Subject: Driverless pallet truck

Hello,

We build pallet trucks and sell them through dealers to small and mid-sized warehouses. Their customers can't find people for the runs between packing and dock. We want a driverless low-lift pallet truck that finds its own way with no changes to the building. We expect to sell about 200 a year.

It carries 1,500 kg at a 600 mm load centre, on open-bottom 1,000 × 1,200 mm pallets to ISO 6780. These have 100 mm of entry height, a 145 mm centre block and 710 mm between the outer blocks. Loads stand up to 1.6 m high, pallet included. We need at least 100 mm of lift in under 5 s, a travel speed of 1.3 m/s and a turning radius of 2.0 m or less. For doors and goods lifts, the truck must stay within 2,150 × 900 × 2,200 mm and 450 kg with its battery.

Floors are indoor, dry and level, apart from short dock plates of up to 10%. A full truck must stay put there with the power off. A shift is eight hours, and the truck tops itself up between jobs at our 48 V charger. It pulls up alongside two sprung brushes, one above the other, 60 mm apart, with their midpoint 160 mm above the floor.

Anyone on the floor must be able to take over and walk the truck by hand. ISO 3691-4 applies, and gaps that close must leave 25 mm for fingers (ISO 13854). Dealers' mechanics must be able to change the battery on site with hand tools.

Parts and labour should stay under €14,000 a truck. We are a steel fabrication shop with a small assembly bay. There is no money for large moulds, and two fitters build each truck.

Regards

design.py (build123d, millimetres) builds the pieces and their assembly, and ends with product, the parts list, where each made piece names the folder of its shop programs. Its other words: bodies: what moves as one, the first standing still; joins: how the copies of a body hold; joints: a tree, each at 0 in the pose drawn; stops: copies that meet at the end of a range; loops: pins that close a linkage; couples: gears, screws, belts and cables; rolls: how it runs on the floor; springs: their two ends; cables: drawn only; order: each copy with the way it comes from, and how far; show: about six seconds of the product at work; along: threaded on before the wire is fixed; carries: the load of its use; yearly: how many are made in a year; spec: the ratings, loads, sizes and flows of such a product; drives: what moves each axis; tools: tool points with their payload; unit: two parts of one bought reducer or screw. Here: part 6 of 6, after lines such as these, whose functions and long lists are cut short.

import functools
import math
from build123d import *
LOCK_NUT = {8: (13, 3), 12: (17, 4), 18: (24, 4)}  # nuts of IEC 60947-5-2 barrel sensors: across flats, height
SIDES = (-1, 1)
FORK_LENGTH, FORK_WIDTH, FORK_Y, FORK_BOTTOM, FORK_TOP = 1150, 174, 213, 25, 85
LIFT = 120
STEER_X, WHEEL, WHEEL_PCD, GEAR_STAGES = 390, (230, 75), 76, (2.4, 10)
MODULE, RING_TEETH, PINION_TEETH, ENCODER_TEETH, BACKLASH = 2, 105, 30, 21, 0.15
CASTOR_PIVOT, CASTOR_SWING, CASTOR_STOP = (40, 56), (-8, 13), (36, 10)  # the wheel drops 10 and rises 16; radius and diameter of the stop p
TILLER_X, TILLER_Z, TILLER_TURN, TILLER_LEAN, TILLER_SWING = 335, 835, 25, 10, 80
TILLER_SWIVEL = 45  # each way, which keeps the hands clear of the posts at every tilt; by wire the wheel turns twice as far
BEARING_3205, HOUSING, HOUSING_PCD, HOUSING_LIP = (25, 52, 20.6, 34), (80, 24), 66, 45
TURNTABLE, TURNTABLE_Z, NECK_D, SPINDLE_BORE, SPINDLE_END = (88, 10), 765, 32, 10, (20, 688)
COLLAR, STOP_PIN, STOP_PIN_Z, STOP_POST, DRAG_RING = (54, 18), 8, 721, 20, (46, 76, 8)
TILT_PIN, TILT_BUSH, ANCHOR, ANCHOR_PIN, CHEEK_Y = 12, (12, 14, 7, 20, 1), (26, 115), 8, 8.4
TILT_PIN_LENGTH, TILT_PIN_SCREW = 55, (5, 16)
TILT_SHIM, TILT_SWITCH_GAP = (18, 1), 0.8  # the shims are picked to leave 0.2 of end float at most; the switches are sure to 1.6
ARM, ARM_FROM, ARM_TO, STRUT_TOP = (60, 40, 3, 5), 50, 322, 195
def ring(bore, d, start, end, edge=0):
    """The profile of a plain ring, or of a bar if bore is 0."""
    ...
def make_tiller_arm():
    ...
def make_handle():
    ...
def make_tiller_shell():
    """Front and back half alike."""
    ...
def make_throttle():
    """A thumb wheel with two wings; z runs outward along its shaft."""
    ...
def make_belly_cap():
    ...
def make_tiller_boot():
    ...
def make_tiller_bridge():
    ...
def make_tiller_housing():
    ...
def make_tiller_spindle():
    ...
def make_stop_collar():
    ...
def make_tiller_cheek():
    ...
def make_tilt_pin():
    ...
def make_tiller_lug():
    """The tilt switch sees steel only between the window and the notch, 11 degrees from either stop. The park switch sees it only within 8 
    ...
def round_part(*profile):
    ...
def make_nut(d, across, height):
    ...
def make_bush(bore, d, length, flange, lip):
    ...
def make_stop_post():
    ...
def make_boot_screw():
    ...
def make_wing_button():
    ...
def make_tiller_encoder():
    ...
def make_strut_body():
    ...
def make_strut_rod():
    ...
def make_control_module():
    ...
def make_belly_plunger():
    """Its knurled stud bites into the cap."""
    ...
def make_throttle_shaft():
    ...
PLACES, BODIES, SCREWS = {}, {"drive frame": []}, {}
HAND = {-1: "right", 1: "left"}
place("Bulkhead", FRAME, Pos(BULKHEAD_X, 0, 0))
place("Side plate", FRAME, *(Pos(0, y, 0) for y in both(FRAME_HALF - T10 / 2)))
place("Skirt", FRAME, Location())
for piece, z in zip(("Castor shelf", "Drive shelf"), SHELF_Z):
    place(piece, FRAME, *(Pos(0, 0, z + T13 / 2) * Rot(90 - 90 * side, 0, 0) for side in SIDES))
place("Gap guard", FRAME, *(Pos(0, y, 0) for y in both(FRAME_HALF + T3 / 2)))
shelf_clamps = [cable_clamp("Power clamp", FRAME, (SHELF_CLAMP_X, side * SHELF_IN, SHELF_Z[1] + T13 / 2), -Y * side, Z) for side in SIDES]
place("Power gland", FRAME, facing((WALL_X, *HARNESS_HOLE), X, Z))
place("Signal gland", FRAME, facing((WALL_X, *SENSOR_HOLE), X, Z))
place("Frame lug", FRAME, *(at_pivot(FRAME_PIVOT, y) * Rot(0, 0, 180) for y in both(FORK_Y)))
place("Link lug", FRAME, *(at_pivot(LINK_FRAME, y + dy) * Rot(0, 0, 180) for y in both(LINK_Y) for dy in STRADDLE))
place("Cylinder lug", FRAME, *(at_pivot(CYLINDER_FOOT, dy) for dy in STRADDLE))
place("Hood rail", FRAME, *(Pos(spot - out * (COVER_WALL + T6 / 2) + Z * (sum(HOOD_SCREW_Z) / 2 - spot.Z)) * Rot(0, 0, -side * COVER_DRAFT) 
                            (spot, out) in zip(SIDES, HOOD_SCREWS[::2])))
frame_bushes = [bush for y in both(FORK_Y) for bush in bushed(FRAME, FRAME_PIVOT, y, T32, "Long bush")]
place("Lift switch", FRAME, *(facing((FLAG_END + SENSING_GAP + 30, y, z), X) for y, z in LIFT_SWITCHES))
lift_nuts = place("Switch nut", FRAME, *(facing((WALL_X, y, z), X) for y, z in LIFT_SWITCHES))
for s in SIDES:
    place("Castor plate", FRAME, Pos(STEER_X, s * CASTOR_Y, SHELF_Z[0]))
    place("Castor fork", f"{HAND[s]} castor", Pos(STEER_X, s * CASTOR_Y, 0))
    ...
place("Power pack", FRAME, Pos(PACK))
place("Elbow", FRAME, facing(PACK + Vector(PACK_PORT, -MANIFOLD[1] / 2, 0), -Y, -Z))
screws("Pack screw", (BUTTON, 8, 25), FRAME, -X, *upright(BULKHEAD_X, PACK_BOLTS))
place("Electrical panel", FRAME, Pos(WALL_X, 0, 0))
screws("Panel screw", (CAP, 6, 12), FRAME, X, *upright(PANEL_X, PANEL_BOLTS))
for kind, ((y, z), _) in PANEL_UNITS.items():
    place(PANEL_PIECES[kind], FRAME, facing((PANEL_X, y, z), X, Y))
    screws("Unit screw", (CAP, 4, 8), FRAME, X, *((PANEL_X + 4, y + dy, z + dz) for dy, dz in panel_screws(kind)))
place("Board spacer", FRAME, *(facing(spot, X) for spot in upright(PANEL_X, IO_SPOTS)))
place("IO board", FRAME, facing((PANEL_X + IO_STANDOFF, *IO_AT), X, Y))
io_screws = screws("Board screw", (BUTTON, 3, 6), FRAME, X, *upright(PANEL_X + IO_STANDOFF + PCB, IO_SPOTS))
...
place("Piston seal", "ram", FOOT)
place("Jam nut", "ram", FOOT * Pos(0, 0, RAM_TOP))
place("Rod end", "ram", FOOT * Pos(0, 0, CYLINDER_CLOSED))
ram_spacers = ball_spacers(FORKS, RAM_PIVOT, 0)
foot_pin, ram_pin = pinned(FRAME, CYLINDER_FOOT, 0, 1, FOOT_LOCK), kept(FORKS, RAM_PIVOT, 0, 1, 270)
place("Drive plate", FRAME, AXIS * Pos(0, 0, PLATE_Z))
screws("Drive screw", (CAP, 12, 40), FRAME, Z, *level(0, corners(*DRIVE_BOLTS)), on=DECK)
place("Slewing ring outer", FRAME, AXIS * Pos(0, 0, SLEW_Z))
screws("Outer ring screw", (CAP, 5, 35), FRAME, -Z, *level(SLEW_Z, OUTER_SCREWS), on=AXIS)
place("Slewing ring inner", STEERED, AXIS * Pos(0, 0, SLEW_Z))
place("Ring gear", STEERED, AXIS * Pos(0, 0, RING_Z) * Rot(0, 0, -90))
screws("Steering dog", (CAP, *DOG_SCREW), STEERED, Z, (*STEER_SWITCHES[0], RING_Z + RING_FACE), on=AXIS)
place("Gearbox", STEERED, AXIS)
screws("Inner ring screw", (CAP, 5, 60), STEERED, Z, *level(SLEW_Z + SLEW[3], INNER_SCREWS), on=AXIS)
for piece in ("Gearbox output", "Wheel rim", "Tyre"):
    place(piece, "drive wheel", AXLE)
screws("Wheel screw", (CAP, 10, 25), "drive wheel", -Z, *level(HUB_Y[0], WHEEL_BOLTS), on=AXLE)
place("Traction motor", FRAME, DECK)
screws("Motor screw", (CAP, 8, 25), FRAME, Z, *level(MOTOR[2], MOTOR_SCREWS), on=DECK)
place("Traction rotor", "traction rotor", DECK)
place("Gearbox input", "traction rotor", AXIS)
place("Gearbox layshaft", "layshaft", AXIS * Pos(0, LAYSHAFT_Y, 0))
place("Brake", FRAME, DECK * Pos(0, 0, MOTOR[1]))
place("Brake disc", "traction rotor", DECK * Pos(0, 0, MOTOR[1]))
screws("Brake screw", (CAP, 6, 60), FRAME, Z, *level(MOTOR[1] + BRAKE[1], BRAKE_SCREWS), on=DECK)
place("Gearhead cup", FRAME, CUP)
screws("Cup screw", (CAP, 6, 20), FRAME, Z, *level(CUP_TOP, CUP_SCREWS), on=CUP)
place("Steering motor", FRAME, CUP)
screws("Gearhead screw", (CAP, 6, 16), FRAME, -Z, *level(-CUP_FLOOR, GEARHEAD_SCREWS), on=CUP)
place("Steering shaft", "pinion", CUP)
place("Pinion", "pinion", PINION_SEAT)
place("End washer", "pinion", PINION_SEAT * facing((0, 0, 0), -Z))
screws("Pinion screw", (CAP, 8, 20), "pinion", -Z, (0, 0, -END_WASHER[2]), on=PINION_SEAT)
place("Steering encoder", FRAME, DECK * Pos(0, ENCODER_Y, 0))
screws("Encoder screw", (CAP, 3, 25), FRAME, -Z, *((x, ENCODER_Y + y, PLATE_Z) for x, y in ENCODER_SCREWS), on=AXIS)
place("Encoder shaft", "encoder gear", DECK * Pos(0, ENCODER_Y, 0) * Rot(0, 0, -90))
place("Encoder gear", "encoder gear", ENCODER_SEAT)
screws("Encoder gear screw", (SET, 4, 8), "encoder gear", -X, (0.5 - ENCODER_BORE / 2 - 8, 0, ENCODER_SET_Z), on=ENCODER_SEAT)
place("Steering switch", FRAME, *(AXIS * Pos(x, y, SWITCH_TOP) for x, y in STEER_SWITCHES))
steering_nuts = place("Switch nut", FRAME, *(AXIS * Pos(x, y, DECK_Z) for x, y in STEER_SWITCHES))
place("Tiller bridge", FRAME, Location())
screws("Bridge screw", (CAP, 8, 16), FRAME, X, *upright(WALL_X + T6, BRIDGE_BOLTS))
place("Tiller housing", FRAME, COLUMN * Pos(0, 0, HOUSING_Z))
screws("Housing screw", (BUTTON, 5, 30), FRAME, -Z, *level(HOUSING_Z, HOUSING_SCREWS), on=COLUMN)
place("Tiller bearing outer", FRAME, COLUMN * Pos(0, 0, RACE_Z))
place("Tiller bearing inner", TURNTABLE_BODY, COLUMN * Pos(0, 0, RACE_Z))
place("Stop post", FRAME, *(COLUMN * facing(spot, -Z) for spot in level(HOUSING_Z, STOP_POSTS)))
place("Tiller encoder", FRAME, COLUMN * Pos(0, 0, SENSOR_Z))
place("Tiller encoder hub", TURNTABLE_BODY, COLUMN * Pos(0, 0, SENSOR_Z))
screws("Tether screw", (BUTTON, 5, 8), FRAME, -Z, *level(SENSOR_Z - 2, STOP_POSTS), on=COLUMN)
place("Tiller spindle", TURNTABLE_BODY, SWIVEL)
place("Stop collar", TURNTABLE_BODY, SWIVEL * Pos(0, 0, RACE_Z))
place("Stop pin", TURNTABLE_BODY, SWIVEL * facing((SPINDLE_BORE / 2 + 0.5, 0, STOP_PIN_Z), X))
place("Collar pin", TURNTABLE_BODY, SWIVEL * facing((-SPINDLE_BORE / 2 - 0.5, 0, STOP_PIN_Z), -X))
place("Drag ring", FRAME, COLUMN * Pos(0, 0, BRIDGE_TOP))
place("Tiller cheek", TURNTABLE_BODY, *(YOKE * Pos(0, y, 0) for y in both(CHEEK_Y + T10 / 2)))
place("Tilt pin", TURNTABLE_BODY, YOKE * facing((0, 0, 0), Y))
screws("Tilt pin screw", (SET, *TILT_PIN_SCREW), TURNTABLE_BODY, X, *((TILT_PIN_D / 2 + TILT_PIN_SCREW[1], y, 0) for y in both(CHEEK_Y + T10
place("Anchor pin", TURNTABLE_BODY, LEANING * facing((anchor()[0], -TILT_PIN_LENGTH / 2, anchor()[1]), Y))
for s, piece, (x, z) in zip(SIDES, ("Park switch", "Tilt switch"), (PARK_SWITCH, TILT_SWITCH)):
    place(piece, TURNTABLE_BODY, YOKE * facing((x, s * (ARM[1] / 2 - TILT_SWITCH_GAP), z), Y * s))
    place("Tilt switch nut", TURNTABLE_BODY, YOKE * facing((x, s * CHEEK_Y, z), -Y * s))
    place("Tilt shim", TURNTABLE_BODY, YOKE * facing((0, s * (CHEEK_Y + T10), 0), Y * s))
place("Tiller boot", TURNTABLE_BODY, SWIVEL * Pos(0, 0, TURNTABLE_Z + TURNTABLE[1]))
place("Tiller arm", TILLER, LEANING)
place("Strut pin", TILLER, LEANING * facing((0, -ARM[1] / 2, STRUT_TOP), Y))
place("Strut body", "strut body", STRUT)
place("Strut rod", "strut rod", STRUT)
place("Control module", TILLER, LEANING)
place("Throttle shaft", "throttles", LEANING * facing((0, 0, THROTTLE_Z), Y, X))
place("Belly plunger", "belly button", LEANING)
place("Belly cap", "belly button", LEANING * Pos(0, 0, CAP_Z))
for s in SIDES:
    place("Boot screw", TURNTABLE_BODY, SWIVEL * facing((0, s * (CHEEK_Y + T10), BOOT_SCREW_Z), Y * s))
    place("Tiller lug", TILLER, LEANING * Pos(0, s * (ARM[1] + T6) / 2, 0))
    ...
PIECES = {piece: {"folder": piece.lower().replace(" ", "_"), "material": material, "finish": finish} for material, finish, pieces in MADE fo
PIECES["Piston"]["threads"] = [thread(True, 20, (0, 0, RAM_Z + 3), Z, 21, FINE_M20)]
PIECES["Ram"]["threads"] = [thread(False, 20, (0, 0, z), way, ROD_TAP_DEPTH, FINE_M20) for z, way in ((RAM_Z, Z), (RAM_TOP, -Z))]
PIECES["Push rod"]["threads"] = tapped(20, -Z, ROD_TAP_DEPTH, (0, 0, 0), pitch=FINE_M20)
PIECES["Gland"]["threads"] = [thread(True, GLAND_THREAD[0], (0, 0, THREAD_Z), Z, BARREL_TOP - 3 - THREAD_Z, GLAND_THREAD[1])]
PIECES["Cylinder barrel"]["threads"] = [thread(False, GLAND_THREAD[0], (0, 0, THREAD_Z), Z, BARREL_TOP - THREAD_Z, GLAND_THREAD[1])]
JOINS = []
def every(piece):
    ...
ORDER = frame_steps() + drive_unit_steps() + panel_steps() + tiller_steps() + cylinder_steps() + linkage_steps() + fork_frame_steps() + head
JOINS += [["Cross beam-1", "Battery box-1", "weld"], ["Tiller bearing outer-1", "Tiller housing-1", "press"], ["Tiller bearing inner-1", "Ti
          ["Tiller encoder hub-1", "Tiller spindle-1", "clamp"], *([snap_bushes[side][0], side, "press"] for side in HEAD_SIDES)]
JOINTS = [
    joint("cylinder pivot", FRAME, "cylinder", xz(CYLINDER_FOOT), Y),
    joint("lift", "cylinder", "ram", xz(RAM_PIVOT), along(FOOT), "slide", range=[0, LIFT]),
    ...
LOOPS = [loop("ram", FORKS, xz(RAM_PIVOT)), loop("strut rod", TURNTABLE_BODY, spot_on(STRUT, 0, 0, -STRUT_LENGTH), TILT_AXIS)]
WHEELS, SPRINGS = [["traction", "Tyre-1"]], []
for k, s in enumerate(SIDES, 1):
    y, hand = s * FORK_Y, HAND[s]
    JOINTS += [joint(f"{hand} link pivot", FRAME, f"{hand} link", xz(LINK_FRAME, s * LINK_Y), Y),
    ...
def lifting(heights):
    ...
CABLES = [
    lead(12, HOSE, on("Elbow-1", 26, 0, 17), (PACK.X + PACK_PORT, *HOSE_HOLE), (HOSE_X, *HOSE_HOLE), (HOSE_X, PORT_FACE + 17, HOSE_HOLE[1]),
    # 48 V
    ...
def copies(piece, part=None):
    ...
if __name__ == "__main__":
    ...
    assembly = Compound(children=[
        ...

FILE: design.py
        *copies("Encoder gear screw"),  # Encoder gear screw
        *copies("Steering switch", round_part(*ring(0, 12, -45, 0))),  # Steering switch
        *copies("Tiller bridge", make_tiller_bridge()),  # Tiller bridge
        *copies("Bridge screw"),  # Bridge screw
        *copies("Tiller housing", make_tiller_housing()),  # Tiller housing
        *copies("Housing screw"),  # Housing screw
        *copies("Tiller bearing outer", round_part(*ring(BEARING_3205[3] + 0.2, BEARING_3205[1], 0, BEARING_3205[2]))),  # Tiller bearing outer
        *copies("Tiller bearing inner", round_part(*ring(BEARING_3205[0], BEARING_3205[3], 0, BEARING_3205[2]))),  # Tiller bearing inner
        *copies("Stop post", make_stop_post()),  # Stop post
        *copies("Tiller encoder", make_tiller_encoder()),  # Tiller encoder
        *copies("Tiller encoder hub", round_part(*ring(SPINDLE_END[0], 30, -20, 4))),  # Tiller encoder hub
        *copies("Tether screw"),  # Tether screw
        *copies("Tiller spindle", make_tiller_spindle()),  # Tiller spindle
        *copies("Stop collar", make_stop_collar()),  # Stop collar
        *copies("Stop pin", round_part(*ring(0, STOP_PIN, 0, 32, 0.8))),  # Stop pin
        *copies("Collar pin", round_part(*ring(0, STOP_PIN, 0, 20, 0.8))),  # Collar pin

        *copies("Drag ring", round_part(*ring(*DRAG_RING[:2], 0, DRAG_RING[2]))),  # Drag ring
        *copies("Tiller cheek", make_tiller_cheek()),  # Tiller cheek
        *copies("Tilt pin", make_tilt_pin()),  # Tilt pin
        *copies("Tilt pin screw"),  # Tilt pin screw
        *copies("Anchor pin", round_part(*ring(0, ANCHOR_PIN, 0, TILT_PIN_LENGTH, 0.8))),  # Anchor pin
        *copies("Tilt switch", round_part(*ring(0, 8, -16, 0))),  # Tilt switch
        *copies("Park switch", round_part(*ring(0, 8, -16, 0))),  # Park switch
        *copies("Tilt shim", round_part(*ring(TILT_PIN + 0.1, TILT_SHIM[0], 0, TILT_SHIM[1]))),  # Tilt shim
        *copies("Tilt switch nut", make_nut(8, *LOCK_NUT[8])),  # Tilt switch nut
        *copies("Tiller boot", make_tiller_boot()),  # Tiller boot
        *copies("Tiller arm", make_tiller_arm()),  # Tiller arm
        *copies("Strut pin", round_part(*ring(0, ANCHOR_PIN, 0, ARM[1], 0.8))),  # Strut pin
        *copies("Strut body", make_strut_body()),  # Strut body
        *copies("Strut rod", make_strut_rod()),  # Strut rod
        *copies("Control module", make_control_module()),  # Control module
        *copies("Throttle shaft", make_throttle_shaft()),  # Throttle shaft
        *copies("Belly plunger", make_belly_plunger()),  # Belly plunger
        *copies("Belly cap", make_belly_cap()),  # Belly cap
        *copies("Boot screw", make_boot_screw()),  # Boot screw
        *copies("Tiller lug", make_tiller_lug()),  # Tiller lug
        *copies("Tilt bush", make_bush(*TILT_BUSH)),  # Tilt bush
        *copies("Handle", make_handle()),  # Handle
        *copies("Tiller shell", make_tiller_shell()),  # Tiller shell
        *copies("Shell screw"),  # Shell screw
        *copies("Lift button", make_wing_button()),  # Lift button
        *copies("Lower button", make_wing_button()),  # Lower button
        *copies("Horn button", make_wing_button()),  # Horn button
        *copies("Throttle", make_throttle()),  # Throttle
        *copies("Throttle screw"),  # Throttle screw
    ])

product = {
    "name": "Driverless pallet truck",
    "yearly": 200,
    "pieces": PIECES,
    "bodies": BODIES,
    "joins": JOINS,
    "joints": JOINTS,
    "loops": LOOPS,
    "stops": [{"joint": "lift", "at": 0, "between": ["Piston-1", "Cylinder base-1"]}, {"joint": "lift", "at": LIFT, "between": ["Piston-1", "Gland-1"]},
              *({"joint": f"{HAND[s]} suspension", "at": angle, "between": [f"Castor arm-{k}", f"Castor fork-{k}"]} for k, s in enumerate(SIDES, 1) for angle in CASTOR_SWING),
              *({"joint": "tiller swivel", "at": TILLER_SWIVEL * s - TILLER_TURN, "between": ["Stop pin-1", f"Stop post-{k}"]} for k, s in enumerate(SIDES, 1)),
              *({"joint": "tiller tilt", "at": angle, "between": ["Tiller lug-1", "Anchor pin-1"]} for angle in (0, TILLER_SWING))],
    "couples": [{"follows": "layshaft", "drive": "traction", "ratio": GEAR_STAGES[1], "between": ["Gearbox layshaft-1", "Gearbox output-1"], "unit": True},
                {"follows": "traction rotor", "drive": "layshaft", "ratio": -GEAR_STAGES[0], "between": ["Gearbox input-1", "Gearbox layshaft-1"], "unit": True},
                {"follows": "steering pinion", "drive": "steering", "ratio": -RING_TEETH / PINION_TEETH, "between": ["Pinion-1", "Ring gear-1"]},
                {"follows": "steering encoder", "drive": "steering", "ratio": -RING_TEETH / ENCODER_TEETH, "between": ["Encoder gear-1", "Ring gear-1"]}],
    "springs": SPRINGS,
    "rolls": {"along": [1, 0, 0], "wheels": WHEELS},
    "drives": [{"joint": "traction", "by": ["Traction motor-1", "Traction rotor-1"], "rated": 105, "peak": 300, "speed": 750, "brake": True, "with": "steering"},
               {"joint": "steering", "by": ["Steering motor-1", "Steering shaft-1"], "rated": 132, "peak": 260, "speed": 147},
               # The pump gives 4.1 l/min at 92 bar; its relief valve opens at 110 bar. A pressure-compensated regulator holds lowering to 42 mm/s at any load.
               {"joint": "lift", "by": ["Cylinder barrel-1", "Piston-1"], "rated": 18000, "peak": 21000, "speed": 35}],
    "tools": [{"on": "Fork-1", "at": [-600, 0, FORK_TOP], "payload_kg": 1500}],
    "carries": [{"on": every("Fork"), "newtons": 14715}],
    "cables": CABLES,
    "order": ORDER,
    "show": [{"move": {"roll": -450}, "seconds": 1.5}, {"light": True, "seconds": 0.2}, *lifting(range(20, LIFT + 1, 20)), {"move": {"roll": 200}, "seconds": 1.4},
             {"move": {"steering": -80, "tiller swivel": -40 - TILLER_TURN}, "seconds": 0.7}, {"move": {"steering": 0, "tiller swivel": -TILLER_TURN, "tiller tilt": 55}, "seconds": 0.8},
             {"move": {"tiller tilt": 0}, "seconds": 0.5}, *lifting(range(LIFT - 20, -1, -20))],
    "spec": {"grams": 405000, "size": [1920, 812, 1973], "volts": 48, "run_hours": 8,
             "loads": [*({"in": copy, "bar": 110} for copy in ("Cylinder barrel-1", "Gland-1")), {"joint": "tiller tilt", "newtons": 400}, {"joint": "tiller swivel", "newton_metres": 90}]},
}
